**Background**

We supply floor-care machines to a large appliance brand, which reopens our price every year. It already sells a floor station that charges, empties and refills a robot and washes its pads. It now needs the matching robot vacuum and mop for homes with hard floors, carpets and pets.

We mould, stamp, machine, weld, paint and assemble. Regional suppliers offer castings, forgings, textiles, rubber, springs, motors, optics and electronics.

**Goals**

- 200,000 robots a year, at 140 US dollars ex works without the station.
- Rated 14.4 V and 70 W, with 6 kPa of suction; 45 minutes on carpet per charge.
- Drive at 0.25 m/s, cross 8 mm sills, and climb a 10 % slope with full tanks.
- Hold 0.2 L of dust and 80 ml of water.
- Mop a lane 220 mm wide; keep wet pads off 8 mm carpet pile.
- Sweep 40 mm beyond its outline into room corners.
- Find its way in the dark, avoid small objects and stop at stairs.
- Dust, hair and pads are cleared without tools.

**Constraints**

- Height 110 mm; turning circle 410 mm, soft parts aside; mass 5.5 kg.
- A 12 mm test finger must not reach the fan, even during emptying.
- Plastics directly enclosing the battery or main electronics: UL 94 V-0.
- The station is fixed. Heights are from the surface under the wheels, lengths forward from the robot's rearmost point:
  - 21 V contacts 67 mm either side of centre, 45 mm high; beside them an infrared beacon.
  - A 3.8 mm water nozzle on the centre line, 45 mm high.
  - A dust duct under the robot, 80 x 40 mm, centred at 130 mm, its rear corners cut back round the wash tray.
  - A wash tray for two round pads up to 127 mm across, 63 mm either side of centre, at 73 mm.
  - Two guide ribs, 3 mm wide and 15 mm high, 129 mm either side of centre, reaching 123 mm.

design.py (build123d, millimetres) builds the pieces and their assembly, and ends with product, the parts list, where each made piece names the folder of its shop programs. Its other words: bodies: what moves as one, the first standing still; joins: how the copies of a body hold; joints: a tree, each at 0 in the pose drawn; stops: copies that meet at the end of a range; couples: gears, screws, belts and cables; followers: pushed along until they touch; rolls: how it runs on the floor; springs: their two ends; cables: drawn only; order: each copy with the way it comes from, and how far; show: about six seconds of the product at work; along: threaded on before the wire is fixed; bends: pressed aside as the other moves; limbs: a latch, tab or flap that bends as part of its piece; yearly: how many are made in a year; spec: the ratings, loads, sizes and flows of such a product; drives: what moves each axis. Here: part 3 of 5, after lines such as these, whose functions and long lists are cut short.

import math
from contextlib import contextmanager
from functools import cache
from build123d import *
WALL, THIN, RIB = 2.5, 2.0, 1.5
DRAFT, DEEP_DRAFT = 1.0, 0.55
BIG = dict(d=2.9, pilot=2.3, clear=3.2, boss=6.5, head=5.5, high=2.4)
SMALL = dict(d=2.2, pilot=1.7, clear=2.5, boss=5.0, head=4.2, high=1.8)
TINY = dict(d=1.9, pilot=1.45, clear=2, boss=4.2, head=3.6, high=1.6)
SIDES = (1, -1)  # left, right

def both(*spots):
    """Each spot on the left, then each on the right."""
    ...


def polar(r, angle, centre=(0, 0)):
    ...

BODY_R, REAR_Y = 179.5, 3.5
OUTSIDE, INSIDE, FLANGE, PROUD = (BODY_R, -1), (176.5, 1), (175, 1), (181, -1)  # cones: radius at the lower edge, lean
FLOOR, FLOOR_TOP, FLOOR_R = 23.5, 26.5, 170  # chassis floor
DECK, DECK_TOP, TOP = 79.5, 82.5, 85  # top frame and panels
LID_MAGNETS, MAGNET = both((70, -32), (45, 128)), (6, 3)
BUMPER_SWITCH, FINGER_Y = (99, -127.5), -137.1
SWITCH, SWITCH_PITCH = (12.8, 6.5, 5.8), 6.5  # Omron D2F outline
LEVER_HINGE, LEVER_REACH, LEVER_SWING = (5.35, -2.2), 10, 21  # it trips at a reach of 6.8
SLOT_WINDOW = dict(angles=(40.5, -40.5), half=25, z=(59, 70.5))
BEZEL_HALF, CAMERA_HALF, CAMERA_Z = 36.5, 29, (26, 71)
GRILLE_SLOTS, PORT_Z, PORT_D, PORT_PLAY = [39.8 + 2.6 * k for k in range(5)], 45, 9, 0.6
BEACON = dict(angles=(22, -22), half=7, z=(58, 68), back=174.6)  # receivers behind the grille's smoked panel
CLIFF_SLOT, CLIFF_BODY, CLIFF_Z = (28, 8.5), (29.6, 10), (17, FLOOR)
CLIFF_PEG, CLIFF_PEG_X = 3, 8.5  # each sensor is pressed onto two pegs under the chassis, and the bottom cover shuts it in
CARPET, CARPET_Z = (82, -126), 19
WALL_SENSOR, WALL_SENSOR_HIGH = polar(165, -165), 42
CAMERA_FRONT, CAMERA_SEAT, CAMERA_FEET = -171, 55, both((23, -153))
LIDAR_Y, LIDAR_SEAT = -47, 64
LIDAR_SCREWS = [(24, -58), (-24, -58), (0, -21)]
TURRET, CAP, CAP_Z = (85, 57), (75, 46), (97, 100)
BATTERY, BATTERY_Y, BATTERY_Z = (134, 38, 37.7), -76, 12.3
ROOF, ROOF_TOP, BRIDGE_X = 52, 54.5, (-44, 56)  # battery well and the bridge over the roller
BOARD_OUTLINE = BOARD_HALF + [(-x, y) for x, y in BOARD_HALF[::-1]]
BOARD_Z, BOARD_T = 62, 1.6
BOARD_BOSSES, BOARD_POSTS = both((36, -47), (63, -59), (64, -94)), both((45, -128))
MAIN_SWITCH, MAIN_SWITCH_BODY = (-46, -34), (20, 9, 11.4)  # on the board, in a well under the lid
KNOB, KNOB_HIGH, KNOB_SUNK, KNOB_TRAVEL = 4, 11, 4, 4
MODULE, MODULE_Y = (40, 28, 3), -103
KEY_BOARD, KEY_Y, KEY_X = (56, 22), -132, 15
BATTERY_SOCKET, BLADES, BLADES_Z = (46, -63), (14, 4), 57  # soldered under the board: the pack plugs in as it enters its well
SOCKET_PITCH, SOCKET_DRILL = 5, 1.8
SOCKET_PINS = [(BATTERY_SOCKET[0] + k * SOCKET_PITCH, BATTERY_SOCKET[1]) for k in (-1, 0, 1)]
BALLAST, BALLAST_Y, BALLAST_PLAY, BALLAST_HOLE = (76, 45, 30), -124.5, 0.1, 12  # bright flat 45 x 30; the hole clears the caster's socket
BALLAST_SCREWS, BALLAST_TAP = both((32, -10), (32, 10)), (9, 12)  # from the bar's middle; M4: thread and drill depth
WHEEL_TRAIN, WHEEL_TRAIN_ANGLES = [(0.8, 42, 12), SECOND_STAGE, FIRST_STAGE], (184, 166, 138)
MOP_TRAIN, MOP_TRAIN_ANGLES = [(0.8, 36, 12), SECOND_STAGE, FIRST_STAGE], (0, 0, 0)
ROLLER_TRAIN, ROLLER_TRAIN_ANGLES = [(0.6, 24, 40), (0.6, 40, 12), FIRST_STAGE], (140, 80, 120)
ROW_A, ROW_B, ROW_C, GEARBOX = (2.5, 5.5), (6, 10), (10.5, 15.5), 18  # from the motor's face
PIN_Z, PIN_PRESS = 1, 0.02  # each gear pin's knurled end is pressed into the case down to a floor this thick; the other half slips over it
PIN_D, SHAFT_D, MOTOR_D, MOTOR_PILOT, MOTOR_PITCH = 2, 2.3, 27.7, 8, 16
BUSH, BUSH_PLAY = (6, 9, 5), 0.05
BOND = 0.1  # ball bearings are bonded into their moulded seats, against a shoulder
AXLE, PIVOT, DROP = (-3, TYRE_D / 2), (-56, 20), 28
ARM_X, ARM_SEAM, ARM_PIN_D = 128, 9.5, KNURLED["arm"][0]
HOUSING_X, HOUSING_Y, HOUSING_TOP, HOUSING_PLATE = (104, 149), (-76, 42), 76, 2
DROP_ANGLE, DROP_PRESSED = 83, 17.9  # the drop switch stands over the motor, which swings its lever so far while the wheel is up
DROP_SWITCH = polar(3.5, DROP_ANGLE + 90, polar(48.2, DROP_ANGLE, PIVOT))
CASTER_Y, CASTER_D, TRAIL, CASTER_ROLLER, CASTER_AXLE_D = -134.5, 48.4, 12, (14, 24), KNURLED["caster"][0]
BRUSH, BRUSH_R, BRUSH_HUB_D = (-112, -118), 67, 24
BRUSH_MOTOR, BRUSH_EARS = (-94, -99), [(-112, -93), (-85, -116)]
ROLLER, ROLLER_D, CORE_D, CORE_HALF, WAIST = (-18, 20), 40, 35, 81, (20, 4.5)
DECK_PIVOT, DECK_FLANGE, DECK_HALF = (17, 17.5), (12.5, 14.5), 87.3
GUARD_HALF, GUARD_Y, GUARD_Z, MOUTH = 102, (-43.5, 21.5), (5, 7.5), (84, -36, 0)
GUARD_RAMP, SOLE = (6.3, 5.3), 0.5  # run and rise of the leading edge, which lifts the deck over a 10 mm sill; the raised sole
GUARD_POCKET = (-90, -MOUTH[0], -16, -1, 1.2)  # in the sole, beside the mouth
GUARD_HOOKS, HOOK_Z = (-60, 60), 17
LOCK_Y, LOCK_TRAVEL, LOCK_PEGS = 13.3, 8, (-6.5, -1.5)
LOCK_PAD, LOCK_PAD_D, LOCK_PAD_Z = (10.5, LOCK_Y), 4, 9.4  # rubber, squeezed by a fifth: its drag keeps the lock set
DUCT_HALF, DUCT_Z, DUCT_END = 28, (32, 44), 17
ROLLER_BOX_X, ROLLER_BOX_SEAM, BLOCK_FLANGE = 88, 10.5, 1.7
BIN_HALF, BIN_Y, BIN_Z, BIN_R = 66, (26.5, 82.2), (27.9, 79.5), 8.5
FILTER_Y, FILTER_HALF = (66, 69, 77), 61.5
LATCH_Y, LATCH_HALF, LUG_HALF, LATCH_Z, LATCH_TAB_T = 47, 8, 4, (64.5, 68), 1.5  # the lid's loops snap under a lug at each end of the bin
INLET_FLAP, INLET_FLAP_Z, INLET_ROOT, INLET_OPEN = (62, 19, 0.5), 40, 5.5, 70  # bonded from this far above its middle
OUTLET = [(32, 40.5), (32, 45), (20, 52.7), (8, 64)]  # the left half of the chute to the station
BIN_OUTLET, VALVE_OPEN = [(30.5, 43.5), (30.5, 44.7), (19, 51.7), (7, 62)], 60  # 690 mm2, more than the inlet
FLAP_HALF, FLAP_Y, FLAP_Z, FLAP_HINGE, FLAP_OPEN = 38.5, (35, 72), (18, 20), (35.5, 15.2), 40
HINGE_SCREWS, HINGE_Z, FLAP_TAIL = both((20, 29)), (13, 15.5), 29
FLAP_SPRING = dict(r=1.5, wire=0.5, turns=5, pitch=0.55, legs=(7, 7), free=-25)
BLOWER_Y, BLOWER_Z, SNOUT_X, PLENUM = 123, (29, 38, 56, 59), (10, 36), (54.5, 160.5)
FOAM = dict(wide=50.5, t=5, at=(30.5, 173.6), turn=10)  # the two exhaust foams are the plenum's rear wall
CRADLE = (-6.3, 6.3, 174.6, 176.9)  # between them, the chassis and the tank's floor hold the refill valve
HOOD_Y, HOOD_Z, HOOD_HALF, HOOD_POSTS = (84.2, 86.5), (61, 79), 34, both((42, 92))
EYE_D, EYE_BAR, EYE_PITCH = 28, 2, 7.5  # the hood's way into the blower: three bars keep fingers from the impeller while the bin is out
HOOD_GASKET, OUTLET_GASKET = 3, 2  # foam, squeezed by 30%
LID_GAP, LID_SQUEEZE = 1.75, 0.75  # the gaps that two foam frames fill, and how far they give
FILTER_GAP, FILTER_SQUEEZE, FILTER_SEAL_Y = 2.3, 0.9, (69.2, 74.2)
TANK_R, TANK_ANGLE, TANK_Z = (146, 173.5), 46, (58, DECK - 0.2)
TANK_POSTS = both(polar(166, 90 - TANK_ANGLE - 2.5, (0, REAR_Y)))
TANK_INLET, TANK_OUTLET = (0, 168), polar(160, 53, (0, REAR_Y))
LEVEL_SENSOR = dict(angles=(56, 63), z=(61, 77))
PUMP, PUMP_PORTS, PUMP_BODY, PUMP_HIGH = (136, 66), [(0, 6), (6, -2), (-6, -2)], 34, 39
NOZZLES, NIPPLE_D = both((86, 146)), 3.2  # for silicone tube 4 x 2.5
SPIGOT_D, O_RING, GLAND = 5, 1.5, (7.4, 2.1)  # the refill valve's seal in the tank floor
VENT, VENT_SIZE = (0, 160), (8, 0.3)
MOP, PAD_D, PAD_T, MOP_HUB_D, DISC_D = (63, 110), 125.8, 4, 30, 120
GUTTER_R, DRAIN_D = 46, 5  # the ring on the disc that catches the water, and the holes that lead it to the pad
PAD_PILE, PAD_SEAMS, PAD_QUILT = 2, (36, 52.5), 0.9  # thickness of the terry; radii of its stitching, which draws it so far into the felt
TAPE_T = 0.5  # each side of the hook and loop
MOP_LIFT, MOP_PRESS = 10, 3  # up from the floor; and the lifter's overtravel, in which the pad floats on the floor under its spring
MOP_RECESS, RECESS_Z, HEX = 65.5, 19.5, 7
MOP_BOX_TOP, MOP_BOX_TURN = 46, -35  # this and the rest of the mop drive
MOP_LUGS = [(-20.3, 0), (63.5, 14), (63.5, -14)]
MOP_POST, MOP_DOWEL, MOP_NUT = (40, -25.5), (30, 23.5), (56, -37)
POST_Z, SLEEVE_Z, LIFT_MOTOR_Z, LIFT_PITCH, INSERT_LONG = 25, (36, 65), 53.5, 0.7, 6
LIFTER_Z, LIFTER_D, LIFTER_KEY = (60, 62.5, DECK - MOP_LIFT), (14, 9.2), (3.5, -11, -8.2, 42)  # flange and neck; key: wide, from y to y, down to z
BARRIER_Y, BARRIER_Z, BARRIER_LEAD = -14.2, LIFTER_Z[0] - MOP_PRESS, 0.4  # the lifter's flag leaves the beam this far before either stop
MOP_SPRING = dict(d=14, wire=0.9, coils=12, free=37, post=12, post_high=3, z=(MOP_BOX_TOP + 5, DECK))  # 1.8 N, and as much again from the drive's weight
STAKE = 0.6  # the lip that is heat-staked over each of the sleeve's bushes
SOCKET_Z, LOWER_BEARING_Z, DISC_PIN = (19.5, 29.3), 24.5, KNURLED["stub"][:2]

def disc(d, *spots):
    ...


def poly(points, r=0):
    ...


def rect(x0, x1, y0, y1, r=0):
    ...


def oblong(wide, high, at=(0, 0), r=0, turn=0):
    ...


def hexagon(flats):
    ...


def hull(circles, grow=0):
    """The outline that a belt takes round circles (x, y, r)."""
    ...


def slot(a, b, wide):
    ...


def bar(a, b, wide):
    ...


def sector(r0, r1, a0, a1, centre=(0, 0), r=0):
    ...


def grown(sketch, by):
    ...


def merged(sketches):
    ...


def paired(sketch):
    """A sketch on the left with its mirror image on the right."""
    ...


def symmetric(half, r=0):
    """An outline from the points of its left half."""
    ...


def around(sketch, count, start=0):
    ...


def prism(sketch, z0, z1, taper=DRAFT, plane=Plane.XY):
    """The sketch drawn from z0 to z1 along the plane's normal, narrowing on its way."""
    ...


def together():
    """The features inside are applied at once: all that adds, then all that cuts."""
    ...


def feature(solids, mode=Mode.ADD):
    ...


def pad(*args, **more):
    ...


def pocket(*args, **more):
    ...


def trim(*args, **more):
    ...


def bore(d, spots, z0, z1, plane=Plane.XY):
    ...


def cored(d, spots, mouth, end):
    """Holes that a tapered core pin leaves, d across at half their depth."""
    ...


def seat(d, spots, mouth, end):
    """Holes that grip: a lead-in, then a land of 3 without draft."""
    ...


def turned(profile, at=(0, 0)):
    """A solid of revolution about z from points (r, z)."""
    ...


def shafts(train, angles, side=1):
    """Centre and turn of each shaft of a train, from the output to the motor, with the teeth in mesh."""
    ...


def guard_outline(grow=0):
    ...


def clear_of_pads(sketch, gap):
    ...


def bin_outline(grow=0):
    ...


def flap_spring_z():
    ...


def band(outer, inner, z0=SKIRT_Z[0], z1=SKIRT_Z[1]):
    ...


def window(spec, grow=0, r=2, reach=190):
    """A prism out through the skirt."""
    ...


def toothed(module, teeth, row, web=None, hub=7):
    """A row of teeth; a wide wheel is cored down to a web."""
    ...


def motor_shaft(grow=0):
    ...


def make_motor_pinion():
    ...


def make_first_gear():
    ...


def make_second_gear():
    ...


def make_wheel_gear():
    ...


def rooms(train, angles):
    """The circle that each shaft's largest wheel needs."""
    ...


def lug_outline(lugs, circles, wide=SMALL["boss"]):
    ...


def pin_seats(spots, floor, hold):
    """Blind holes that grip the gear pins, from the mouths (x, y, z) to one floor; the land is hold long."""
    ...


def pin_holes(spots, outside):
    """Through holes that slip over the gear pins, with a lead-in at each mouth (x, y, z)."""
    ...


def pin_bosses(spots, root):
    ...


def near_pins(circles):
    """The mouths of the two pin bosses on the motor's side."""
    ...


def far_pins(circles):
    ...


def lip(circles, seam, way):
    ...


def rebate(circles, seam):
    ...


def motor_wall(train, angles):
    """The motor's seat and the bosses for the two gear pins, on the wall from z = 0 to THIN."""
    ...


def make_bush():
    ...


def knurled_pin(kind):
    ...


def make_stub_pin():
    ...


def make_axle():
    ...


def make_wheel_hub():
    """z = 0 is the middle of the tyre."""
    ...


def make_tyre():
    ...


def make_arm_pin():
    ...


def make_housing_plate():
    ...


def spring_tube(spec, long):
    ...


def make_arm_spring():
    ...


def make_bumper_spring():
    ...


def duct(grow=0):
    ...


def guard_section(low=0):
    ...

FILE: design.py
def make_guard():
    (front, rear), (low, high), (half, mouth_front, mouth_rear) = GUARD_Y, GUARD_Z, MOUTH
    lens = lambda x: poly([(x - 14.5, -38), (x - 6, -42.6), (x + 6, -42.6), (x + 14.5, -38), (x + 14.5, -35.5), (x + 6, -32.8), (x - 6, -32.8),
                           (x - 14.5, -35.5)])
    wedge = lambda x, wide: poly([(x - wide, -36.3), (x - wide + 6, -42.4), (x + wide - 6, -42.4), (x + wide, -36.3)])
    skids = [(lens(x), x, 7) for x in (-42, 42)] + [(wedge(x, 12) & rect(-88, 85, -50, 0), x, 3) for x in (-83, 0, 82)]
    along = lambda points: prism(poly(points), -GUARD_HALF, GUARD_HALF, 0, Plane.YZ)[0]
    runner = along([(-42.6, low + 5.5), (-42.6, low + 4.5), (-37, low - 1.5), (-30, low - 1.5), (-30, low + 1.5), (-37.6, low + 1.5)])
    recess, wall_y = slot((-26, LOCK_Y), (17, LOCK_Y), 10.4), ROLLER[0] - ROLLER_D / 2 - THIN
    hook = poly([(wall_y + 0.1, high), (wall_y + 1.5, high), (wall_y + 1.3, HOOK_Z + 2.4), (wall_y + 0.3, HOOK_Z + 2.4),
                 (wall_y - 0.85, HOOK_Z + 0.5), (wall_y - 0.85, HOOK_Z + 0.05), (wall_y + 0.2, HOOK_Z + 0.05)])
    with BuildPart() as p:
        pad(poly([*guard_section(), (rear, 12.2), (rear - THIN, 12.2), (rear - THIN, 11), (10.6, high), *guard_section(high - low)[1::-1]]),
            -GUARD_HALF, GUARD_HALF, 0, Plane.YZ)
        pad(poly([(4, low - SOLE), *guard_section(-SOLE)[2:], *guard_section(0.5)[:1:-1], (4, low + 0.5)]), *LIP_X, 0, Plane.YZ)
        trim(guard_outline(), 0, 20, 0)
        with together():  # mouth, rear combs, lock recess
            pocket(rect(-half, half, mouth_front, mouth_rear, 1.5) - rect(-2.3, 2.3, -40, 5) - paired(rect(27.5, 56.5, -4.2, 5) + lens(42)), low,
                   high, 0)
            pad(paired(rect(27.5, 56.5, -4.2, 0.1) - merged(rect(29 + 6.7 * k, 34.7 + 6.7 * k, -3.1, 1) for k in range(4))), low, low - 1.5, 0)
            pocket(rect(-0.8, 0.8, -9, -1) + rect(*GUARD_POCKET[:4]), low, low + GUARD_POCKET[4], 0)
            pocket(rect(-0.8, 0.8, -33, -18), low, low + 0.3, 0)
            skin = along(guard_section(-1)[:2] + guard_section(0.4)[1::-1])
            feature([s & skin for s in prism(paired(rect(12.5, 27, -41, -37.5)), 0, 15, 0)], Mode.SUBTRACT)
            for s in SIDES:
                bore(ROLLER_D + 0.4, [ROLLER], s * 2.3, s * half, Plane.YZ)
            feature([prism(grown(recess, 1.4), 0, 12, -DRAFT / 2)[0] & prism(poly([*guard_section(1), (rear, 12), (front, 12)]), -40, 40, 0,
                    Plane.YZ)[0]])
            pad(rect(-20, 4, LOCK_Y - 4, LOCK_Y + 4), 12, DECK_FLANGE[1])  # the bolt's rail
            pocket(recess, 4, 10.2)
            pocket(rect(-9 - LOCK_TRAVEL, 1, LOCK_Y - 2, LOCK_Y + 2), 10, 20, -DEEP_DRAFT)
            pocket(merged(rect(x - 4, x + 4, wall_y - 1.4, wall_y + 0.1) for x in GUARD_HOOKS), low, HOOK_Z, 0)
            pocket(rect(-0.55, 0.55, ROLLER[0] - 8.1, ROLLER[0] + 8.1), high, low + 0.9, 0)  # for the cutter
        with together():  # ribbed skids, the lip's backing, seats for the end pads, hooks
            for outline, x, ribs in skids:
                gaps = grown(outline, -1.1) - merged(oblong(1.1, 12, (x + 3 * (k - (ribs - 1) / 2), -38)) for k in range(ribs))
                feature([s & runner for s in prism(outline - gaps, 0, 15, 0)])
            pad(rect(*LIP_X, 2.3, 4), low, low - 1.6, 0)
            pad(paired(rect(94, 101, -20, 4) - rect(95.3, 99.7, -21, 5)), low, low - 1.2, 0)
            for x in GUARD_HOOKS:
                pad(hook, x - 3.8, x + 3.8, 0, Plane.YZ)
            back = DECK_HALF + BLOCK_FLANGE + 0.15
            pad(poly([(back, high), (back + 2.4, high), (back + 2.2, high + 5), (back + 1, high + 5), (back + 0.05, high + 3)]), -ROLLER[0] - 6,
                -ROLLER[0] + 6, 0, Plane.XZ)  # keeps the bearing block in its arch
    return p.part


def make_lock_slider():
    with BuildPart() as p:
        pad(slot((-18, LOCK_Y), (9, LOCK_Y), 9.4), 10.1, 8.4, 0)
        pad(rect(-21, 6, LOCK_Y - 4, LOCK_Y + 4, 2), 8.4, 6.4)
        pocket(rect(-19.6, -8.2, LOCK_Y - 2.7, LOCK_Y + 2.7, 1) + rect(-6.8, 4.6, LOCK_Y - 2.7, LOCK_Y + 2.7, 1), 6.4, 8.4, 10)
        pad(rect(-9, 1, LOCK_Y - 1.8, LOCK_Y + 1.8), 10.1, DECK_FLANGE[1], 0)  # stem and pegs
        pad(disc(1.95, *[(x, LOCK_Y) for x in LOCK_PEGS]), DECK_FLANGE[1], DECK_FLANGE[1] + THIN, 0)
        bore(LOCK_PAD_D - 0.1, [LOCK_PAD], LOCK_PAD_Z, 11)
    return p.part


def make_lock_pad():
    with BuildPart() as p:
        pad(disc(LOCK_PAD_D), 0, 1, 0)
    return p.part


def make_lock_bolt():
    with BuildPart() as p:
        pad(rect(-12, 12, LOCK_Y - 3.5, LOCK_Y + 3.5, 1) - disc(2, *[(x, LOCK_Y) for x in LOCK_PEGS]), DECK_FLANGE[1], DECK_FLANGE[1] + THIN, 0)
    return p.part


LIP = [(0.2, GUARD_Z[0]), (2.3, GUARD_Z[0]), (2.3, 3.4), (2.6, 0.4), (1.4, 0.4), (0.2, 3.4)]
LIP_X = (-91, 84)


def make_lip():
    with BuildPart() as p:
        pad(poly(LIP), *LIP_X, 0, Plane.YZ)
    return p.part


def make_end_pad():
    with BuildPart() as p:
        pad(oblong(4.2, 20, r=0.6), 0, 3, 0)
    return p.part


CUTTER_T, CUTTER_HIGH, CUTTER_BEVEL = 1, 3.6, 40
CUTTER = [(-8, 0), (8, 0), (8, 2.2), *[(x + dx, y) for x in (4.6, 0, -4.6)
                                       for dx, y in ((1.4, 2.2), (1, CUTTER_HIGH), (-1, CUTTER_HIGH), (-1.4, 2.2))], (-8, 2.2)]


def make_hair_cutter():
    """Stamped with three teeth, then ground to an edge along their tips."""
    with BuildPart() as p:
        pad(poly(CUTTER), 0, CUTTER_T, 0)
        pocket(poly([(CUTTER_HIGH, 0), (CUTTER_HIGH, CUTTER_T), (CUTTER_HIGH - CUTTER_T / math.tan(math.radians(CUTTER_BEVEL)), CUTTER_T)]), -10, 10,
               0, Plane.YZ)
    return p.part


def make_bellows():
    """z runs rearward from the end of the duct."""
    end, wall = BIN_Y[0] + 0.85 - DUCT_END, 1
    steps = [(-3.5, THIN - 0.1), (1, THIN - 0.1), (3.5, 3.4), (6, 1.2), (end, 3.2)]
    ring = lambda more: [(Pos(0, -sum(DUCT_Z) / 2, z) * duct(grow + more)).face().outer_wire() for z, grow in steps]
    with BuildPart() as p:
        add(Solid.make_loft(ring(wall), True))
        add(Solid.make_loft(ring(0), True), mode=Mode.SUBTRACT)
    return p.part


# ---- Mop drive and disc, about the spindle; the gears run along +x
MOP_ROOMS = rooms(MOP_TRAIN, MOP_TRAIN_ANGLES)
MOP_SEAM, MOP_FLOOR = MOP_BOX_TOP - THIN, MOP_BOX_TOP - GEARBOX


def lift_arm():
    return hull([(*MOP_POST, 6.5), (*MOP_NUT, LIFTER_D[0] / 2)])


def make_mop_case(side, staked=True):
    inside, arm_z, pins = MOP_FLOOR + THIN, LIFTER_Z[1], [(x, y, MOP_BOX_TOP - z) for x, y, z in far_pins(MOP_ROOMS)]
    with BuildPart() as p:
        pad(hull(MOP_ROOMS, THIN), MOP_SEAM, MOP_FLOOR)
        pad(hull(MOP_ROOMS, THIN + 0.4), MOP_SEAM, MOP_SEAM - WALL)  # a collar behind the rebate
        pad(lug_outline(MOP_LUGS, MOP_ROOMS), MOP_SEAM, MOP_SEAM - 8)
        pad(slot(MOP_DOWEL, (MOP_DOWEL[0], 10), 8.4), MOP_SEAM, MOP_SEAM - WALL, 0)
        pad(merged(bar((MOP_POST[0] + s * 3.5, -22), (MOP_POST[0] + s * 5, -12), THIN) for s in SIDES), MOP_SEAM, SLEEVE_Z[0] + 1)
        pad(merged(bar((MOP_POST[0] + s * 3.5, -22), (MOP_POST[0] + s * 4, -18.6), THIN + 0.2) for s in SIDES), MOP_SEAM, arm_z, DEEP_DRAFT)
        pad(disc(13, MOP_POST), arm_z, SLEEVE_Z[0], 0.75)
        pad(lift_arm(), arm_z, SLEEVE_Z[1], 0)
        pad(disc(25), MOP_FLOOR, RECESS_Z + 0.5)
        pocket(hull(MOP_ROOMS), MOP_SEAM, inside)
        rebate(MOP_ROOMS, MOP_SEAM)
        pin_bosses(pins, inside)
        bore(17.4, [(0, 0)], 0, inside)
        bore(21 + BOND, [(0, 0)], inside, LOWER_BEARING_Z)
        bore(17.8, [(0, 0)], RECESS_Z, LOWER_BEARING_Z - 1)
        pocket(disc(BUSH[0] + 2.1, MOP_POST), *SLEEVE_Z[::-1])
        for end, way in zip(SLEEVE_Z, SIDES):
            seat(BUSH[1] - 0.06, [MOP_POST], end, end + way * (BUSH[2] + STAKE))
            if staked:
                pad(disc(BUSH[1] + 0.4, MOP_POST) - disc(BUSH[1] - 0.8, MOP_POST), end, end + way * STAKE, 0)
            else:
                pad(disc(BUSH[1] + 1.4, MOP_POST) - disc(BUSH[1] + 0.24, MOP_POST), end, end - way * 0.45, 0)
        pin_seats(pins, MOP_FLOOR + PIN_Z, 3)
        pocket(disc(LIFTER_D[1] + 0.4, MOP_NUT) + slot(MOP_DOWEL, (MOP_DOWEL[0], MOP_DOWEL[1] + 0.4), 4.25), MOP_FLOOR, SLEEVE_Z[1], 0)
        cored(SMALL["pilot"], MOP_LUGS, MOP_SEAM, MOP_SEAM - 8)
        if side < 0:
            mirror(about=Plane.XZ, mode=Mode.REPLACE)
    return p.part


def make_left_mop_case():
    return make_mop_case(1)


def make_right_mop_case():
    return make_mop_case(-1)


def make_mop_lid():
    with BuildPart() as p:
        pad(hull(MOP_ROOMS, THIN) + lug_outline(MOP_LUGS, MOP_ROOMS), 0, THIN, 0)
        pad(disc(20), 0, -5)
        pad(disc(MOP_SPRING["post"]) - disc(7.6), -5, -5 - MOP_SPRING["post_high"], 5)
        lip(MOP_ROOMS, THIN, 1)
        bore(16 + BOND, [(0, 0)], THIN, -3)
        bore(13.4, [(0, 0)], THIN, -3.6)
        motor_wall(MOP_TRAIN, MOP_TRAIN_ANGLES)
        pin_holes(near_pins(MOP_ROOMS), 0)
        bore(SMALL["clear"], MOP_LUGS, 0, THIN)
    return p.part


def make_lifter():
    """It rides on the lift screw and carries the mop case's arm on its flange; the case is free to rise off it."""
    (low, flange, top), (wide, front, back, foot) = LIFTER_Z, LIFTER_KEY
    beam = BARRIER_Z + SWITCH[2] / 2
    with BuildPart() as p:
        pad(disc(LIFTER_D[0]) + rect(-4.2, 4.2, front, 0), low, flange, 0)
        pad(disc(LIFTER_D[1]), flange, top)
        chamfer(p.edges().group_by(Axis.Z)[-1], 0.8)
        pad(rect(-wide / 2, wide / 2, front, back), low, foot, DEEP_DRAFT)
        pad(rect(-1, 1, BARRIER_Y - 2.8, front + 1), beam + MOP_PRESS - BARRIER_LEAD, beam - MOP_LIFT + BARRIER_LEAD, DEEP_DRAFT)
        bore(5, [(0, 0)], low, low + INSERT_LONG)
        bore(4.4, [(0, 0)], low, top)
    return p.part


def make_mop_spring():
    low, high = MOP_SPRING["z"]
    return spring_tube(MOP_SPRING, high - low)


def make_mop_spindle():
    depth = lambda z: MOP_BOX_TOP - z
    with BuildPart() as p, together():
        toothed(*MOP_TRAIN[0][:2], ROW_C, 2.4, 13.6)
        pad(disc(9.6), ROW_C[0], THIN, DEEP_DRAFT)
        pad(disc(8.02), THIN, -3, 0)
        pad(disc(13.6), ROW_C[1], depth(LOWER_BEARING_Z + 5), 5)
        pad(disc(12.1), depth(LOWER_BEARING_Z + 5), depth(SOCKET_Z[0]), DEEP_DRAFT)
        pocket(hexagon(HEX + 0.3), depth(SOCKET_Z[0]), depth(SOCKET_Z[1]), DEEP_DRAFT)
        bore(MAGNET[0] + 0.1, [(0, 0)], depth(SOCKET_Z[1]), depth(SOCKET_Z[1] + MAGNET[1]))
        pocket(disc(4.8), -3, depth(SOCKET_Z[1] + MAGNET[1] + THIN), DEEP_DRAFT)
    return p.part


def drain_holes():
    return around(disc(DRAIN_D, (GUTTER_R - DRAIN_D / 2 - 0.2, 0)), 12, 15)


def make_mop_disc():
    face, hub = PAD_T + 1, MOP_HUB_D / 2
    with BuildPart() as p:
        add(turned([(0, 9.5), (3, 9.5), (7.5, 1.5), (hub - 0.6, 1.5), (hub, 2.1), (hub + 0.05, face), (DISC_D / 2, face),
                    (DISC_D / 2 - 0.04, face + 3.3), (DISC_D / 2 - 1.8, face + 3.3), (DISC_D / 2 - 2, face + THIN),
                    (hub - 2, face + THIN), (hub - 2.2, 3.6), (8.8, 3.6), (4.7, 11), (4.5, SOCKET_Z[0] - 0.2), (0, SOCKET_Z[0] - 0.2)]))
        pad(around(rect(hub - 1, DISC_D / 2 - 1.2, -0.6, 0.6), 12) + (disc(2 * GUTTER_R + 2.4) - disc(2 * GUTTER_R)), face + THIN, face + 3.3, 0)
        pocket(drain_holes(), face, face + THIN, 0)
        pad(hexagon(HEX), SOCKET_Z[0] - 0.2, SOCKET_Z[1], DEEP_DRAFT)
        add(Pos(0, 0, SOCKET_Z[1] - DISC_PIN[1]) * make_stub_pin(), mode=Mode.SUBTRACT)  # moulded round a steel pin
    return p.part


def quilting(back):
    """Section (r, z) of the felt under the terry, between its hems and drawn in by the rings of stitching."""
    inner, outer = MOP_HUB_D / 2 + 0.5 + PAD_PILE, PAD_D / 2 - PAD_PILE
    seams = [(r + dr, PAD_PILE + PAD_QUILT * f) for r in PAD_SEAMS for dr, f in ((-4.5, 0), (-2, 0.3), (-0.7, 1), (0.7, 1), (2, 0.3), (4.5, 0))]
    return [(inner, back), (inner, PAD_PILE + 0.7), (inner + 3, PAD_PILE), *seams, (outer - 3, PAD_PILE), (outer, PAD_PILE + 0.7), (outer, back)]


def make_mop_pad():
    with BuildSketch(Plane.XZ) as section:
        add(poly(quilting(PAD_T + 5)))
        offset(amount=PAD_PILE)
        add(poly(quilting(PAD_T + 6)), mode=Mode.SUBTRACT)
        add(rect(0, PAD_D, -1, PAD_T + 1), mode=Mode.INTERSECT)
    with BuildPart() as p:
        revolve(section.sketch, Axis.Z)
    return p.part


def make_pad_filling():
    return ring(MOP_HUB_D + 1 + 2 * PAD_PILE, PAD_D - 2 * PAD_PILE, PAD_T - PAD_PILE)


def make_tape_disc():
    return ring(MOP_HUB_D + 1.4 + 2 * PAD_PILE, DISC_D - 2, TAPE_T)


def make_hook_tape():  # its adhesive back is watertight, so it is pierced under the disc's drain holes
    with BuildPart() as p:
        add(make_tape_disc())
        pocket(drain_holes(), 0, TAPE_T, 0)
    return p.part

# ---- Dust flap and bin
def make_dust_flap():
    (front, rear), (low, high), hinge_y = FLAP_Y, FLAP_Z, FLAP_HINGE[0]
    outline = clear_of_pads(rect(-FLAP_HALF, FLAP_HALF, front, rear), 2.9)
    field = outline & rect(-50, 50, front + 2, rear)
    slants = [bar((9, 50 + 6.5 * k), (39, 30 + 6.5 * k), 1) for k in range(4)]
    lattice = paired((merged(slants) & rect(0, 40, 42, 80))
                     + merged([rect(-1, 40, 41.8, 42.8), *[rect(x - 0.5, x + 0.5, front, rear) for x in (16.5, 23, 30)]]))
    with BuildPart() as p:
        pad(outline, low, high, 0)
        pad(field - grown(field, -1.2) - rect(-15.5, 15.5, 30, 40), low, low - 3, 0)
        pad(lattice & grown(field, -0.6), low, low - 2.8, 0)
        pad(rect(-9.5, 9.5, 44, 70, 1) & grown(outline, -0.3), low, low - 4, 3)
        pocket(rect(-7.3, 7.3, 46, 55) + rect(-6.5, 6.5, 57, 63), high, low - 2)
        pocket(disc(5, (0, 53.5), (0, 61)) - disc(3, (0, 53.5), (0, 61)), low - 4, low - 3.4, 0)
        knuckle = slot(FLAP_HINGE, (hinge_y, high + 5), 4.6) & rect(0, 50, 0, high)
        add([prism(knuckle, s * 3, s * 8.7, 0, Plane.YZ)[0] & prism(rect(s * 3, s * 8.7, hinge_y - 2.3, hinge_y + 2.3), high, 10)[0] for s in SIDES])
        pad(paired(rect(4, 8, FLAP_TAIL, front + 1)), low, high, 0)  # meets the chassis when open
        pad(rect(-2.4, 2.4, hinge_y + 3, 42.3), low, flap_spring_z(), 0)
        bore(PIN_D + 0.2, [FLAP_HINGE], -10, 10, Plane.YZ)
    return p.part


def make_hinge_strip():
    (low, high), (hinge_y, hinge_z) = HINGE_Z, FLAP_HINGE
    with BuildPart() as p:
        pad(rect(-FLAP_HALF, FLAP_HALF, 24.8, 32.6, 0.6), low, high, 0)
        for s in SIDES:
            pad(hull([(hinge_y, hinge_z, hinge_z - low), (31.5, (low + high) / 2, (high - low) / 2)]), s * 9, s * 15, 0, Plane.YZ)
        bore(PIN_D - 0.03, [FLAP_HINGE], -16, 16, Plane.YZ)
        bore(SMALL["head"] + 0.6, HINGE_SCREWS, low, low + 0.5)
        pocket(disc(SMALL["clear"], *HINGE_SCREWS) + disc(1.5, *both((4, 29), (33, 29))), low, high, 0)
    return p.part


def make_hinge_pin():
    return knurled_pin("hinge")


def make_flap_spring():
    """The coil lies along z; the legs leave at +y."""
    s = FLAP_SPRING
    long = s["turns"] * s["pitch"]
    with BuildPart() as p:
        pad(disc(2 * s["r"] + s["wire"]) - disc(2 * s["r"] - s["wire"]), -s["wire"] / 2, long + s["wire"] / 2, 0)
        pad(disc(s["wire"] - 0.01, (s["r"], 0)), 0, s["legs"][0], 0, Plane.YZ)
        pad(disc(s["wire"] - 0.01, (s["r"], long)), 0, -s["legs"][1], 0, Plane.YZ)
    return p.part


def make_outlet_gasket():
    with BuildPart() as p:
        pad(grown(symmetric(OUTLET, 1), 4.2) - symmetric(OUTLET, 1), 0, OUTLET_GASKET, 0)
    return p.part


def make_bin_valve():
    """A thin sheet with a stiff plug that fills the bin's outlet; z = 0 is the bin's underside."""
    with BuildPart() as p:
        pad(grown(symmetric(OUTLET, 1.5), -0.5), 0, -1, 0)
        pad(grown(symmetric(BIN_OUTLET), -0.3), 0, THIN, 5)
    return p.part


def make_inlet_flap():
    with BuildPart() as p:
        pad(oblong(*INLET_FLAP[:2], r=2), 0, INLET_FLAP[2], 0)
    return p.part


def bin_window():
    return rect(4 - HOOD_HALF, HOOD_HALF - 4, HOOD_Z[0] + 2, BIN_Z[1] - 4, 2)


def make_bin():
    low, high = BIN_Z
    stop, _, back = FILTER_Y
    with BuildPart() as p:
        pad(bin_outline(), high, low, DEEP_DRAFT)
        chamfer(p.edges().group_by(Axis.Z)[0], 1.2)  # leads it in past the seals
        pad(paired(rect(45, 55, 34, 36) + rect(45, 55, 73, 75)), low, FLOOR_TOP, 0)
        pad(paired(rect(BIN_HALF - 1, BIN_HALF + 1.1, LATCH_Y - LUG_HALF, LATCH_Y + LUG_HALF)), high, LATCH_Z[1] + 0.05, DEEP_DRAFT)
        pocket(bin_outline(-THIN), high, low + THIN, DEEP_DRAFT)
        behind = rect(FILTER_HALF - 2.2, BIN_HALF, back, BIN_Y[1]) & bin_outline(-1)  # only the filter's frame is backed: the clean side stays open
        ribs = paired(rect(FILTER_HALF - 6, BIN_HALF - 1, stop - 2.1, stop) + behind + rect(FILTER_HALF, BIN_HALF - 1, stop, stop + 0.9))
        pad(ribs, low + THIN, high - 4, DEEP_DRAFT)
        pad(paired(rect(20, 22, back, BIN_Y[1] - 1)), low + THIN, low + 6, DEEP_DRAFT)
        pocket(duct(), -20, -30, 0, Plane.XZ)
        pocket(bin_window(), -back - 1, -85, 0, Plane.XZ)
        pocket(symmetric(BIN_OUTLET), low, low + THIN, 0)
    return p.part


def latch_windows():
    return paired(rect(BIN_HALF, BIN_HALF + 8, LATCH_Y - LUG_HALF - 0.4, LATCH_Y + LUG_HALF + 0.4))


def make_bin_lid():
    high, skirt, (foot, catch), x = BIN_Z[1], -THIN - LID_GAP, LATCH_Z, BIN_HALF + 0.15
    loops = lambda root: paired(rect(root, x + 1.8, LATCH_Y - LATCH_HALF, LATCH_Y + LATCH_HALF))
    with BuildPart() as p:
        pad(bin_outline(), high, high + THIN, 0)
        pad(bin_outline(skirt) - bin_outline(skirt - RIB), high, high - 3, 0)
        pad(merged(rect(1 - BIN_HALF - skirt, BIN_HALF + skirt - 1, y, y + RIB) for y in (FILTER_Y[0] + 0.5, FILTER_SEAL_Y[0] + 1.7)), high,
            high - 3, 0)
        pad(paired(rect(45, 45 + RIB, 34, 75)), high + THIN, DECK_TOP, 0)  # the top lid holds the bin down on its gasket by these
        pad(oblong(46, 24, (0, LATCH_Y), 5), high, high - 13)
        pocket(paired(rect(1.1, 21, LATCH_Y - 10, LATCH_Y + 10, 3)), high + THIN, high - 11)  # finger grip
        pad(loops(x - 1), high, high + THIN, 0)
        pad(loops(x), high, foot, DEEP_DRAFT)
        pocket(latch_windows(), high + THIN, catch, DEEP_DRAFT)
        pad(paired(rect(x + 1, x + 3.2, foot, foot + LATCH_TAB_T)), -LATCH_Y - LUG_HALF, -LATCH_Y + LUG_HALF, 0, Plane.XZ)  # a nail lifts the loop off by this
        pocket(paired(poly([(x, foot), (x + 1, foot), (x, foot + 2.4)])), -LATCH_Y - LATCH_HALF, -LATCH_Y + LATCH_HALF, 0, Plane.XZ)  # lead-in
    return p.part


def make_lid_seal():
    with BuildPart() as p:
        pad(bin_outline(LID_SQUEEZE - THIN) - bin_outline(-THIN - LID_GAP), 0, 3, 0)
    return p.part


FILTER_HIGH = BIN_Z[1] - BIN_Z[0] - THIN - 3
PLEATS_HIGH = FILTER_HIGH - 2 * FILTER_GAP


def make_foam_filter():
    with BuildPart() as p:
        pad(oblong(2 * FILTER_HALF, FILTER_HIGH, r=1), 0, FILTER_Y[1] - FILTER_Y[0], 0)
    return p.part


def make_pleated_filter():
    deep, pleats = FILTER_Y[2] - FILTER_Y[1], 20
    pitch = (2 * FILTER_HALF - 4) / pleats
    folds = [(2 - FILTER_HALF + pitch * k / 2, 0.6 + (deep - 2.2) * (k % 2)) for k in range(2 * pleats + 1)]
    with BuildPart() as p:
        pad(oblong(2 * FILTER_HALF, PLEATS_HIGH) - oblong(2 * FILTER_HALF - 4, PLEATS_HIGH - 4), 0, deep, 0)
        pad(poly(folds + [(x, y + 1) for x, y in folds[::-1]]), 1 - PLEATS_HIGH / 2, PLEATS_HIGH / 2 - 1, 0, Plane.XZ)
    return p.part


def make_filter_seal():
    """Follows the draft of the bin's walls."""
    half, high, lean = BIN_HALF - THIN + FILTER_SQUEEZE, FILTER_HIGH / 2 + FILTER_SQUEEZE, FILTER_HIGH * math.tan(math.radians(DEEP_DRAFT))
    with BuildPart() as p:
        outline = poly([(lean - half, -high), (half - lean, -high), (half, high), (-half, high)], 1.5)
        pad(outline - oblong(2 * FILTER_HALF, PLEATS_HIGH), 0, FILTER_SEAL_Y[1] - FILTER_SEAL_Y[0], 0)
    return p.part


# ---- Air
def hood_room(inset):
    low, high = HOOD_Z
    outline = hull([(0, BLOWER_Y, 21), (HOOD_HALF - 2, HOOD_Y[1], 2), (2 - HOOD_HALF, HOOD_Y[1], 2)], -min(inset, 1.9)) + rect(inset - HOOD_HALF,
            HOOD_HALF - inset, HOOD_Y[0] - inset, HOOD_Y[1])
    side = prism(rect(-50, 50, low + inset, high - inset), -HOOD_Y[0] + inset, -150, DEEP_DRAFT, Plane.XZ)[0]
    return prism(outline, 50, 90, 0)[0] & side


def eye_slots():
    return disc(EYE_D, (0, BLOWER_Y)) - merged(oblong(EYE_BAR, EYE_D + 2, (k * EYE_PITCH, BLOWER_Y)) for k in (-1, 0, 1))


def make_inlet_hood():
    with BuildPart() as p:
        add(hood_room(0))
        pad(paired(rect(25, HOOD_POSTS[0][0] + 4.5, HOOD_Z[0] - 0.03, HOOD_Z[0] + WALL)), -HOOD_Y[1], -97, DEEP_DRAFT, Plane.XZ)
        add(hood_room(1.9), mode=Mode.SUBTRACT)
        pocket(eye_slots() + disc(BIG["clear"], *HOOD_POSTS), HOOD_Z[0] - 1, HOOD_Z[0] + 4, 0)
    return p.part


def make_hood_gasket():
    high = HOOD_Z[1] - HOOD_Z[0]
    with BuildPart() as p:
        pad(oblong(2 * HOOD_HALF, high, r=1) - oblong(2 * HOOD_HALF - 7, high - 6.5, r=1), 0, HOOD_GASKET, 0)
    return p.part


def make_blower_cushion():
    with BuildPart() as p:
        add(turned([(12, FLOOR_TOP), (19.9, FLOOR_TOP), (19.9, 35), (17.9, 35), (17.9, BLOWER_Z[0]), (12, BLOWER_Z[0])]))
    return p.part


def make_blower_collar():
    with BuildPart() as p:
        add(turned([(16.9, BLOWER_Z[2]), (19, BLOWER_Z[2]), (19, HOOD_Z[0] + 0.7), (14, HOOD_Z[0] + 0.7), (14, BLOWER_Z[3]), (16.9, BLOWER_Z[3])]))
    return p.part


def make_exhaust_foam():
    with BuildPart() as p:
        pad(oblong(FOAM["wide"], TANK_Z[0] - FLOOR_TOP, r=1), 0, FOAM["t"], 0)
    return p.part


def scroll(inset):
    return hull([(0, 0, 32), (2, -2, 32), (3, 1, 33)], -inset)


def make_blower():
    motor, low, high, eye = BLOWER_Z
    snout = lambda inset: rect(SNOUT_X[0] + inset, SNOUT_X[1] - inset, 0, PLENUM[1] - BLOWER_Y + inset)
    with BuildPart() as p:
        pad(scroll(0) + snout(0), low, high, 0)
        pad(disc(36), motor, low, 0)
        pad(disc(34), high, eye, 0)
        pocket(scroll(THIN) + snout(THIN), low + THIN, high - THIN, 0)
        bore(EYE_D, [(0, 0)], high - THIN, eye)
        bore(4.1, [(0, 0)], motor + 2, high)
    return p.part


def make_impeller():
    low, high = BLOWER_Z[1] + 3, BLOWER_Z[2] - 3
    with BuildPart() as p:
        pad(disc(4), BLOWER_Z[0] + 2, high - 3, 0)
        pad(disc(54), low, low + 1.2, 0)
        pad(around(bar((9, 0), (20, 17), 0.9), 9), low + 1.2, high, 0)
    return p.part


# ---- Water
def tank_outline(inset=0):
    turn = math.degrees(inset / TANK_R[0])
    return sector(TANK_R[0] + inset, TANK_R[1] - inset, 90 - TANK_ANGLE + turn, 90 + TANK_ANGLE - turn, (0, REAR_Y), 6 - inset)


def make_tank():
    low, high = TANK_Z[0] + THIN, TANK_Z[1]
    with BuildPart() as p:
        pad(tank_outline(), low, high)
        pocket(tank_outline(THIN), low, high - THIN)
        bore(VENT_SIZE[0] + 0.6, [VENT], high, high - VENT_SIZE[1])
        bore(3, [VENT], low, high)
    return p.part


def make_tank_floor():
    low = TANK_Z[0]
    with BuildPart() as p:
        pad(tank_outline() + merged(slot(s, (s[0] * 0.9, s[1] * 1.08), 9) for s in TANK_POSTS), low, low + THIN, 0)
        pad(tank_outline(THIN + 0.1) - tank_outline(THIN + 1.3), low + THIN, low + THIN + 1.5, 0)
        pad(disc(NIPPLE_D + 0.2, TANK_OUTLET), low, low - 6)
        pad(rect(*CRADLE[:3], CRADLE[3] - 0.1), low, PORT_Z + 0.2, DEEP_DRAFT)
        bore(PORT_D + 0.2, [(0, PORT_Z)], -CRADLE[2] + 1, -CRADLE[3] - 1, Plane.XZ)
        pad(disc(GLAND[0] + 3, TANK_INLET), low + THIN, low + 4)
        add(turned([(0, low), (GLAND[0] / 2 + 0.3, low), (GLAND[0] / 2, low + 0.5), (GLAND[0] / 2, low + GLAND[1]), (0, low + GLAND[1])],
                   TANK_INLET), mode=Mode.SUBTRACT)
        pocket(disc(SPIGOT_D + 0.2, TANK_INLET) + disc(1.4, TANK_OUTLET) + disc(BIG["clear"], *TANK_POSTS), low - 6, low + 5, 0)
    return p.part


def make_refill_valve():
    y = TANK_INLET[1]
    with BuildPart() as p:
        pad(disc(PORT_D, (0, PORT_Z)), -y + 4, -BODY_R - REAR_Y + 2.2, 0, Plane.XZ)
        pad(disc(SPIGOT_D, TANK_INLET), PORT_Z, TANK_Z[0] + 4, 0)
        pad(disc(PORT_D, TANK_INLET), TANK_Z[0] - 1.6, TANK_Z[0] - 0.1, 0)
        bore(4, [(0, PORT_Z)], -y + 2.5, -190, Plane.XZ)
        bore(3, [TANK_INLET], PORT_Z + 0.5, TANK_Z[1])
    return p.part


def make_pump():
    with BuildPart() as p:
        pad(disc(20), 0, 22, 0)
        pad(oblong(21, 21, r=4), 22, PUMP_BODY, 0)
        pad(disc(NIPPLE_D, *PUMP_PORTS), PUMP_BODY, PUMP_HIGH, 0)
    return p.part


def make_level_sensor():
    """Sticks on the tank's inner wall."""
    with BuildPart() as p:
        pad(sector(TANK_R[0] - 2.5, TANK_R[0] + 1, *LEVEL_SENSOR["angles"], (0, REAR_Y)), *LEVEL_SENSOR["z"], 0)
        pocket(tank_outline(), TANK_Z[0] + THIN, TANK_Z[1])
    return p.part


# ---- Camera housing and boards
def make_camera_housing():
    half, front = CAMERA_HALF - 0.6, CAMERA_FRONT
    with BuildPart() as p:
        pad(rect(-half, half, front - 1.5, -156, 1), FLOOR_TOP, CAMERA_SEAT)
        pad(rect(-half, half, front - 3.5, -160, 1), FLOOR_TOP, 39)
        pocket(rect(THIN - half, half - THIN, front + 0.5, -158), FLOOR_TOP, CAMERA_SEAT - THIN)
        pocket(rect(THIN - half, half - THIN, front - 1.5, -160), FLOOR_TOP, 37)
        pad(paired(rect(18.5, 27.5, -157.5, -149, 1)), FLOOR_TOP, FLOOR_TOP + WALL, 0)  # feet
        bore(BIG["clear"], CAMERA_FEET, FLOOR_TOP, 30)
        bore(2.2, CAMERA_SCREWS, CAMERA_SEAT - THIN, CAMERA_SEAT)
    return p.part


CAMERA_SCREWS, LENSES = both((20, -163)), (-14, 0, 22)


def make_camera():
    half, middle = CAMERA_HALF - 1.2, CAMERA_SEAT + 8
    with BuildPart() as p:
        pad(rect(-half, half, CAMERA_FRONT + 1, -157, 1) + rect(-18, 18, -160, -149, 1), CAMERA_SEAT, CAMERA_Z[1] - 0.6, 0)
        for x in LENSES:
            pocket(disc(9, (x, middle)) - disc(4.5, (x, middle)), -CAMERA_FRONT - 1, -CAMERA_FRONT - 3, 0, Plane.XZ)
        bore(2, CAMERA_SCREWS, CAMERA_SEAT, CAMERA_SEAT + 5)
    return p.part


def make_camera_glass():
    with BuildPart() as p:
        pad(oblong(2 * CAMERA_HALF - 4.4, CAMERA_Z[1] - CAMERA_SEAT - 1, r=1), 0, 1, 0)
    return p.part


def make_main_board():
    with BuildPart() as p:
        pad(poly(BOARD_OUTLINE) - disc(BIG["clear"], *BOARD_BOSSES, *BOARD_POSTS) - disc(SOCKET_DRILL, *SOCKET_PINS), 0, BOARD_T, 0)
    return p.part


def make_key_board():
    with BuildPart() as p:
        pad(oblong(*KEY_BOARD), 0, BOARD_T, 0)
    return p.part


SINK_WIDE, SINK_LONG, SINK_FOOT, SINK_HIGH, SINK_FINS = 68, 36, 2, 11, 13


def sink_section():
    half, foot, base = SINK_WIDE / 2, MODULE[0] / 2, SINK_FOOT + 3
    pitch = (SINK_WIDE - 1.6) / (SINK_FINS - 1)
    fins = [(half - pitch * k - dx, z) for k in range(SINK_FINS) for dx, z in ((0, base), (0, SINK_HIGH), (1.6, SINK_HIGH), (1.6, base))]
    return [(-half, SINK_FOOT), (-foot, SINK_FOOT), (-foot, 0), (foot, 0), (foot, SINK_FOOT), (half, SINK_FOOT), *fins[1:-1]]


def make_heat_sink():
    with BuildPart() as p:
        pad(poly(sink_section()), -SINK_LONG / 2, SINK_LONG / 2, 0, Plane.XZ)
    return p.part


def make_ballast():
    tapped, drilled = BALLAST_TAP
    hole = [(0, 0), (2, 0), (2, tapped), (1.65, tapped), (1.65, drilled - 1), (0, drilled)]
    with BuildPart() as p:
        pad(oblong(*BALLAST[:2]) - disc(BALLAST_HOLE, (0, CASTER_Y - BALLAST_Y)), 0, BALLAST[2], 0)
        add([turned(hole, spot) for spot in BALLAST_SCREWS], mode=Mode.SUBTRACT)
    return p.part


def make_battery_pad():
    with BuildPart() as p:
        pad(oblong(70, 12, r=2), 0, 3, 0)
    return p.part


def make_carpet_sleeve():
    with BuildPart() as p:
        add(turned([(4.9, CARPET_Z - 0.5), (8, CARPET_Z - 0.5), (8, 29), (9.5, 29), (9.5, 31), (3.5, 31), (3.5, 29), (4.9, 29)]))
    return p.part


# ---- Bought parts, to their outside sizes
def block(wide, deep, high, r=0):
    with BuildPart() as p:
        pad(oblong(wide, deep, r=r), 0, high, 0)
    return p.part


def ring(inner, outer, high):
    with BuildPart() as p:
        pad(disc(outer) - disc(inner) if inner else disc(outer), 0, high, 0)
    return p.part


def make_screw(d, long, head, high, point=True):
    """Pan head with a cross recess."""
    tip = [(0.1 * d, -long), (d / 2, 0.8 * d - long)] if point else [(0.38 * d, -long), (d / 2, 0.12 * d - long)]
    with BuildPart() as p:
        add(turned([(0, -long), *tip, (d / 2, 0), (head / 2, 0), (head / 2, 0.55 * high), (0.43 * head, 0.85 * high), (0.3 * head, high), (0, high)]))
        pocket(oblong(0.55 * head, 0.14 * head) + oblong(0.14 * head, 0.55 * head), high, 0.4 * high, 0)
    return p.part


def make_pin(d, long):
    with BuildPart() as p:
        pad(disc(d), 0, long, 0)
        chamfer(p.edges().filter_by(GeomType.CIRCLE), d / 10)
    return p.part


def make_o_ring():
    with BuildPart() as p:
        Torus((SPIGOT_D + O_RING) / 2, O_RING / 2)
    return p.part


def make_e_clip():
    with BuildPart() as p:
        pad(disc(7) - disc(3.2) - poly([(0, -1.3), (1, -1.3), (4, -2.2), (4, 2.2), (1, 1.3), (0, 1.3)]), 0, 0.6, 0)
    return p.part


def make_motor(d, long):
    """The face is at z = 0, with two M2.5 holes on y."""
    with BuildPart() as p:
        pad(disc(d), 0, -long, 0)
        chamfer(p.edges().filter_by(GeomType.CIRCLE), 0.8)
        pad(disc(MOTOR_PILOT), 0, THIN, 0)
        bore(SHAFT_D + 0.1, [(0, 0)], THIN, -long)
        bore(2.5, [(0, s * MOTOR_PITCH / 2) for s in SIDES], 0, -4.5)
    return p.part


def make_rotor(long, encoder=False):
    with BuildPart() as p:
        pad(disc(SHAFT_D), ROW_A[0] - 0.2, -long - 4.5 * encoder, 0)
        pad(motor_shaft(), ROW_A[0] - 0.2, ROW_B[0], 0)
        if encoder:
            pad(disc(14), -long - 2, -long - 5, 0)
    return p.part


def make_lift_motor():
    """N20 gearmotor, face at z = 0."""
    with BuildPart() as p:
        pad(oblong(12, 10), 0, -9, 0)
        pad(disc(12) & oblong(12, 10), -9, -24, 0)
        bore(4.1, [(0, 0)], 0, -5)
        bore(1.6, both((4.5, 0)), 0, -3)
    return p.part


def make_lift_screw():
    with BuildPart() as p:
        pad(disc(4), -5, 22, 0)
    return p.part


def make_brush_motor():
    with BuildPart() as p:
        pad(hull([(*BRUSH, 7.5), (*BRUSH_MOTOR, 13.5)]), FLOOR_TOP, 40, 0)
        pad(merged(slot(ear, BRUSH_MOTOR, 7.5) for ear in BRUSH_EARS), FLOOR_TOP, FLOOR_TOP + WALL, 0)
        pad(disc(24.4, BRUSH_MOTOR), 40, 66, 0)
        bore(7.1, [BRUSH], FLOOR_TOP, 36)
        bore(BIG["clear"], BRUSH_EARS, FLOOR_TOP, 30)
    return p.part


def make_brush_shaft():
    with BuildPart() as p:
        pad(disc(7), 12.8, 36, 0)
        pad(oblong(4.5, 4.5), 8.5, 12.8, 0)
    return p.part


def make_lidar_base():
    with BuildPart() as p:
        pad(oblong(39, 39, (0, LIDAR_Y), 8), LIDAR_SEAT, DECK - 0.5, 0)
        pad(merged(slot(s, (0, LIDAR_Y), 7.5) for s in LIDAR_SCREWS), LIDAR_SEAT, LIDAR_SEAT + THIN, 0)
        bore(BIG["clear"], LIDAR_SCREWS, LIDAR_SEAT, DECK)
        bore(12.1, [(0, LIDAR_Y)], LIDAR_SEAT + 6, DECK)
    return p.part


def make_lidar_head():
    with BuildPart() as p:
        pad(disc(12), LIDAR_SEAT + 6, DECK, 0)
        pad(disc(35), DECK, CAP_Z[0] - 0.8, 0)
        bore(6.5, both((4.5, 91)), 14, 20, Plane.XZ)
    return p.part


def make_battery():
    """Eight 18650 cells, two by two by two, in a sleeve."""
    long, wide, high = BATTERY
    with BuildPart() as p:
        pad(oblong(wide, high, (0, high / 2), 9.3), -long / 2, long / 2, 0, Plane.YZ)
        pocket(disc(2.5, *both((wide / 2 + 0.4, high / 2)), (0, -0.4)), 3 - long / 2, long / 2 - 3, 0, Plane.YZ)
        pad(oblong(*BLADES, (BATTERY_SOCKET[0], BATTERY_SOCKET[1] - BATTERY_Y)), high - 3, BLADES_Z - BATTERY_Z, 0)
    return p.part


def make_battery_socket():
    with BuildPart() as p:
        pad(oblong(19.4, 7.4, BATTERY_SOCKET, 2), ROOF, BOARD_Z, 0)
        pocket(oblong(BLADES[0] + 0.6, BLADES[1], BATTERY_SOCKET), ROOF, BLADES_Z + 0.5, 0)
    return p.part


def make_main_switch():
    long, wide, high = MAIN_SWITCH_BODY
    with BuildPart() as p:
        pad(oblong(long, wide), 0, high, 0)
        pocket(oblong(KNOB + KNOB_TRAVEL, KNOB + 0.1), high, high - KNOB_SUNK, 0)
    return p.part


def make_cliff_sensor():
    high = CLIFF_Z[1] - CLIFF_Z[0]
    with BuildPart() as p:
        pad(oblong(*CLIFF_BODY, r=0.6), 0, high, 0)
        bore(CLIFF_PEG - 0.03, both((CLIFF_PEG_X, 0)), high, high - 3.5)
    return p.part


def make_switch():
    """Lies on z = 0 with its holes on x; the lever is toward -y."""
    with BuildPart() as p:
        pad(rect(-SWITCH[0] / 2, SWITCH[0] / 2, 1.5 - SWITCH[1], 1.5) - disc(2, *both((SWITCH_PITCH / 2, 0))), 0, SWITCH[2], 0)
        pocket(poly([(5.6, -1.9), (5.1, -1.9), (3.6, -5.5), (5.6, -5.5)]), 0.9, SWITCH[2] - 0.9, 0)
    return p.part


def make_switch_lever():
    with BuildPart() as p:
        pad(poly([(5.5, -2), (5.5, -6), (-6.5, -LEVER_REACH), (-6.6, 0.3 - LEVER_REACH), (5.2, -5.8), (5.2, -2)]), 0.9, SWITCH[2] - 0.9, 0)
    return p.part


def make_lift_sensor():
    """A slotted light barrier, lying flat."""
    with BuildPart() as p:
        pad(rect(-6, 6, -2, 7.5) - rect(-1.8, 1.8, -3, 3.5) - disc(TINY["clear"], *both((4, 5.5))), 0, SWITCH[2], 0)
    return p.part


def make_wall_sensor():
    with BuildPart() as p:
        pad(oblong(16, 7, r=1), 0, WALL_SENSOR_HIGH, 0)
        bore(2, both((5, 0)), 0, 5)
        bore(5, [(0, 16), (0, 35)], 2.5, 4, Plane.XZ)
    return p.part


def make_obstacle_sensor():
    with BuildPart() as p:
        add(band(FLANGE, (170, 1)) & window(SLOT_WINDOW, -1) & prism(rect(-14, 14, -190, 0), 0, 90, 0)[0])
    return p.part


def make_beacon_sensor():
    with BuildPart() as p:
        add(band((BODY_R - THIN, -1), (BEACON["back"], 0)) & window(BEACON, r=1))
    return p.part


# ---- Places
def sideways(side, y, z, x):
    """A frame whose z points out of that side and whose y points up."""
    return Location(Plane((side * x, y, z), x_dir=(0, side, 0), z_dir=(side, 0, 0)))


def rearward(x, y, z):
    return Location(Plane((x, y, z), x_dir=(-1, 0, 0), z_dir=(0, 1, 0)))


def from_below(x, y, z):
    return Location((x, y, z), (180, 0, 0))


def on_shaft(box, train, angles, k, side=1):
    centre, turn = shafts(train, angles, side)[k]
    return box * Pos(*centre) * Rot(0, 0, turn)


def on_motor(box, train, angles, side=1):
    return box * Pos(*shafts(train, angles, side)[-1][0]) * Rot(0, 0, side * angles[-1])


REAR = Pos(0, REAR_Y) * Rot(0, 0, 180)
ARMS = [sideways(s, *AXLE, ARM_X) for s in SIDES]
MOPS = [Pos(s * MOP[0], MOP[1]) * Rot(0, 0, 90 - s * (90 - MOP_BOX_TURN)) for s in SIDES]

WHEEL_BOXES = [(box, WHEEL_TRAIN, WHEEL_TRAIN_ANGLES, s) for box, s in zip(ARMS, SIDES)]
MOP_BOXES = [(mop * from_below(0, 0, MOP_BOX_TOP), MOP_TRAIN, MOP_TRAIN_ANGLES, 1) for mop in MOPS]
ROLLER_BOX = (sideways(-1, *ROLLER, ROLLER_BOX_X), ROLLER_TRAIN, ROLLER_TRAIN_ANGLES, 1)
BOXES = [*WHEEL_BOXES, *MOP_BOXES, ROLLER_BOX]
DROP_SWITCHES = [Location(Plane((x, *DROP_SWITCH), x_dir=(0, *polar(1, DROP_ANGLE + 90)), z_dir=(-1, 0, 0)))
                 for x in (HOUSING_X[0], SWITCH[2] - HOUSING_X[0])]
BUMPER_SWITCHES = [Pos(*BUMPER_SWITCH, FLOOR_TOP), Pos(-BUMPER_SWITCH[0], BUMPER_SWITCH[1], FLOOR_TOP + SWITCH[2]) * Rot(0, 180, 0)]
KNOB_AT = (MAIN_SWITCH[0] + KNOB_TRAVEL / 2, MAIN_SWITCH[1], BOARD_Z + BOARD_T + MAIN_SWITCH_BODY[2] - KNOB_SUNK)
BIN_FRONT = Pos(0, BIN_Y[0] + THIN, BIN_Z[1]) * Rot(DEEP_DRAFT, 0, 0) * rearward(0, 0, INLET_FLAP_Z - BIN_Z[1])
WHEEL_MOTOR_LONG, MOP_MOTOR, ROLLER_MOTOR_LONG = 32.6, (32, 20), 38


def shaft_places(boxes, k):
    return [on_shaft(box, train, angles, k, side) for box, train, angles, side in boxes]


def motor_places(boxes):
    return [on_motor(*box) for box in boxes]


if __name__ == "__main__":
    screw, m4 = make_screw(BIG["d"], 9.5, BIG["head"], BIG["high"]), make_screw(4, 10, 8, 3.1, False)
    small_screw, guide_screw = (make_screw(SMALL["d"], long, SMALL["head"], SMALL["high"]) for long in (6.5, 9.5))
    sensor_screw = make_screw(TINY["d"], 9.5, TINY["head"], TINY["high"])
    m25, m2, m16 = make_screw(2.5, 6, 5, 2.1, False), make_screw(2, 6, 4, 1.6, False), make_screw(1.6, 4, 3.2, 1.3, False)
    pinion, first_gear, second_gear, bush = make_motor_pinion(), make_first_gear(), make_second_gear(), make_bush()
    wheel_gear, axle, hub, tyre, arm_pin = make_wheel_gear(), make_axle(), make_wheel_hub(), make_tyre(), make_arm_pin()
    wheel_motor, wheel_rotor = make_motor(MOTOR_D, WHEEL_MOTOR_LONG), make_rotor(WHEEL_MOTOR_LONG, True)
    housing_plate, arm_spring, bumper_spring = make_housing_plate(), make_arm_spring(), make_bumper_spring()
    switch, lever, pressed = make_switch(), make_switch_lever(), Pos(*LEVER_HINGE) * Rot(0, 0, -DROP_PRESSED) * Pos(*LEVER_HINGE).inverse()
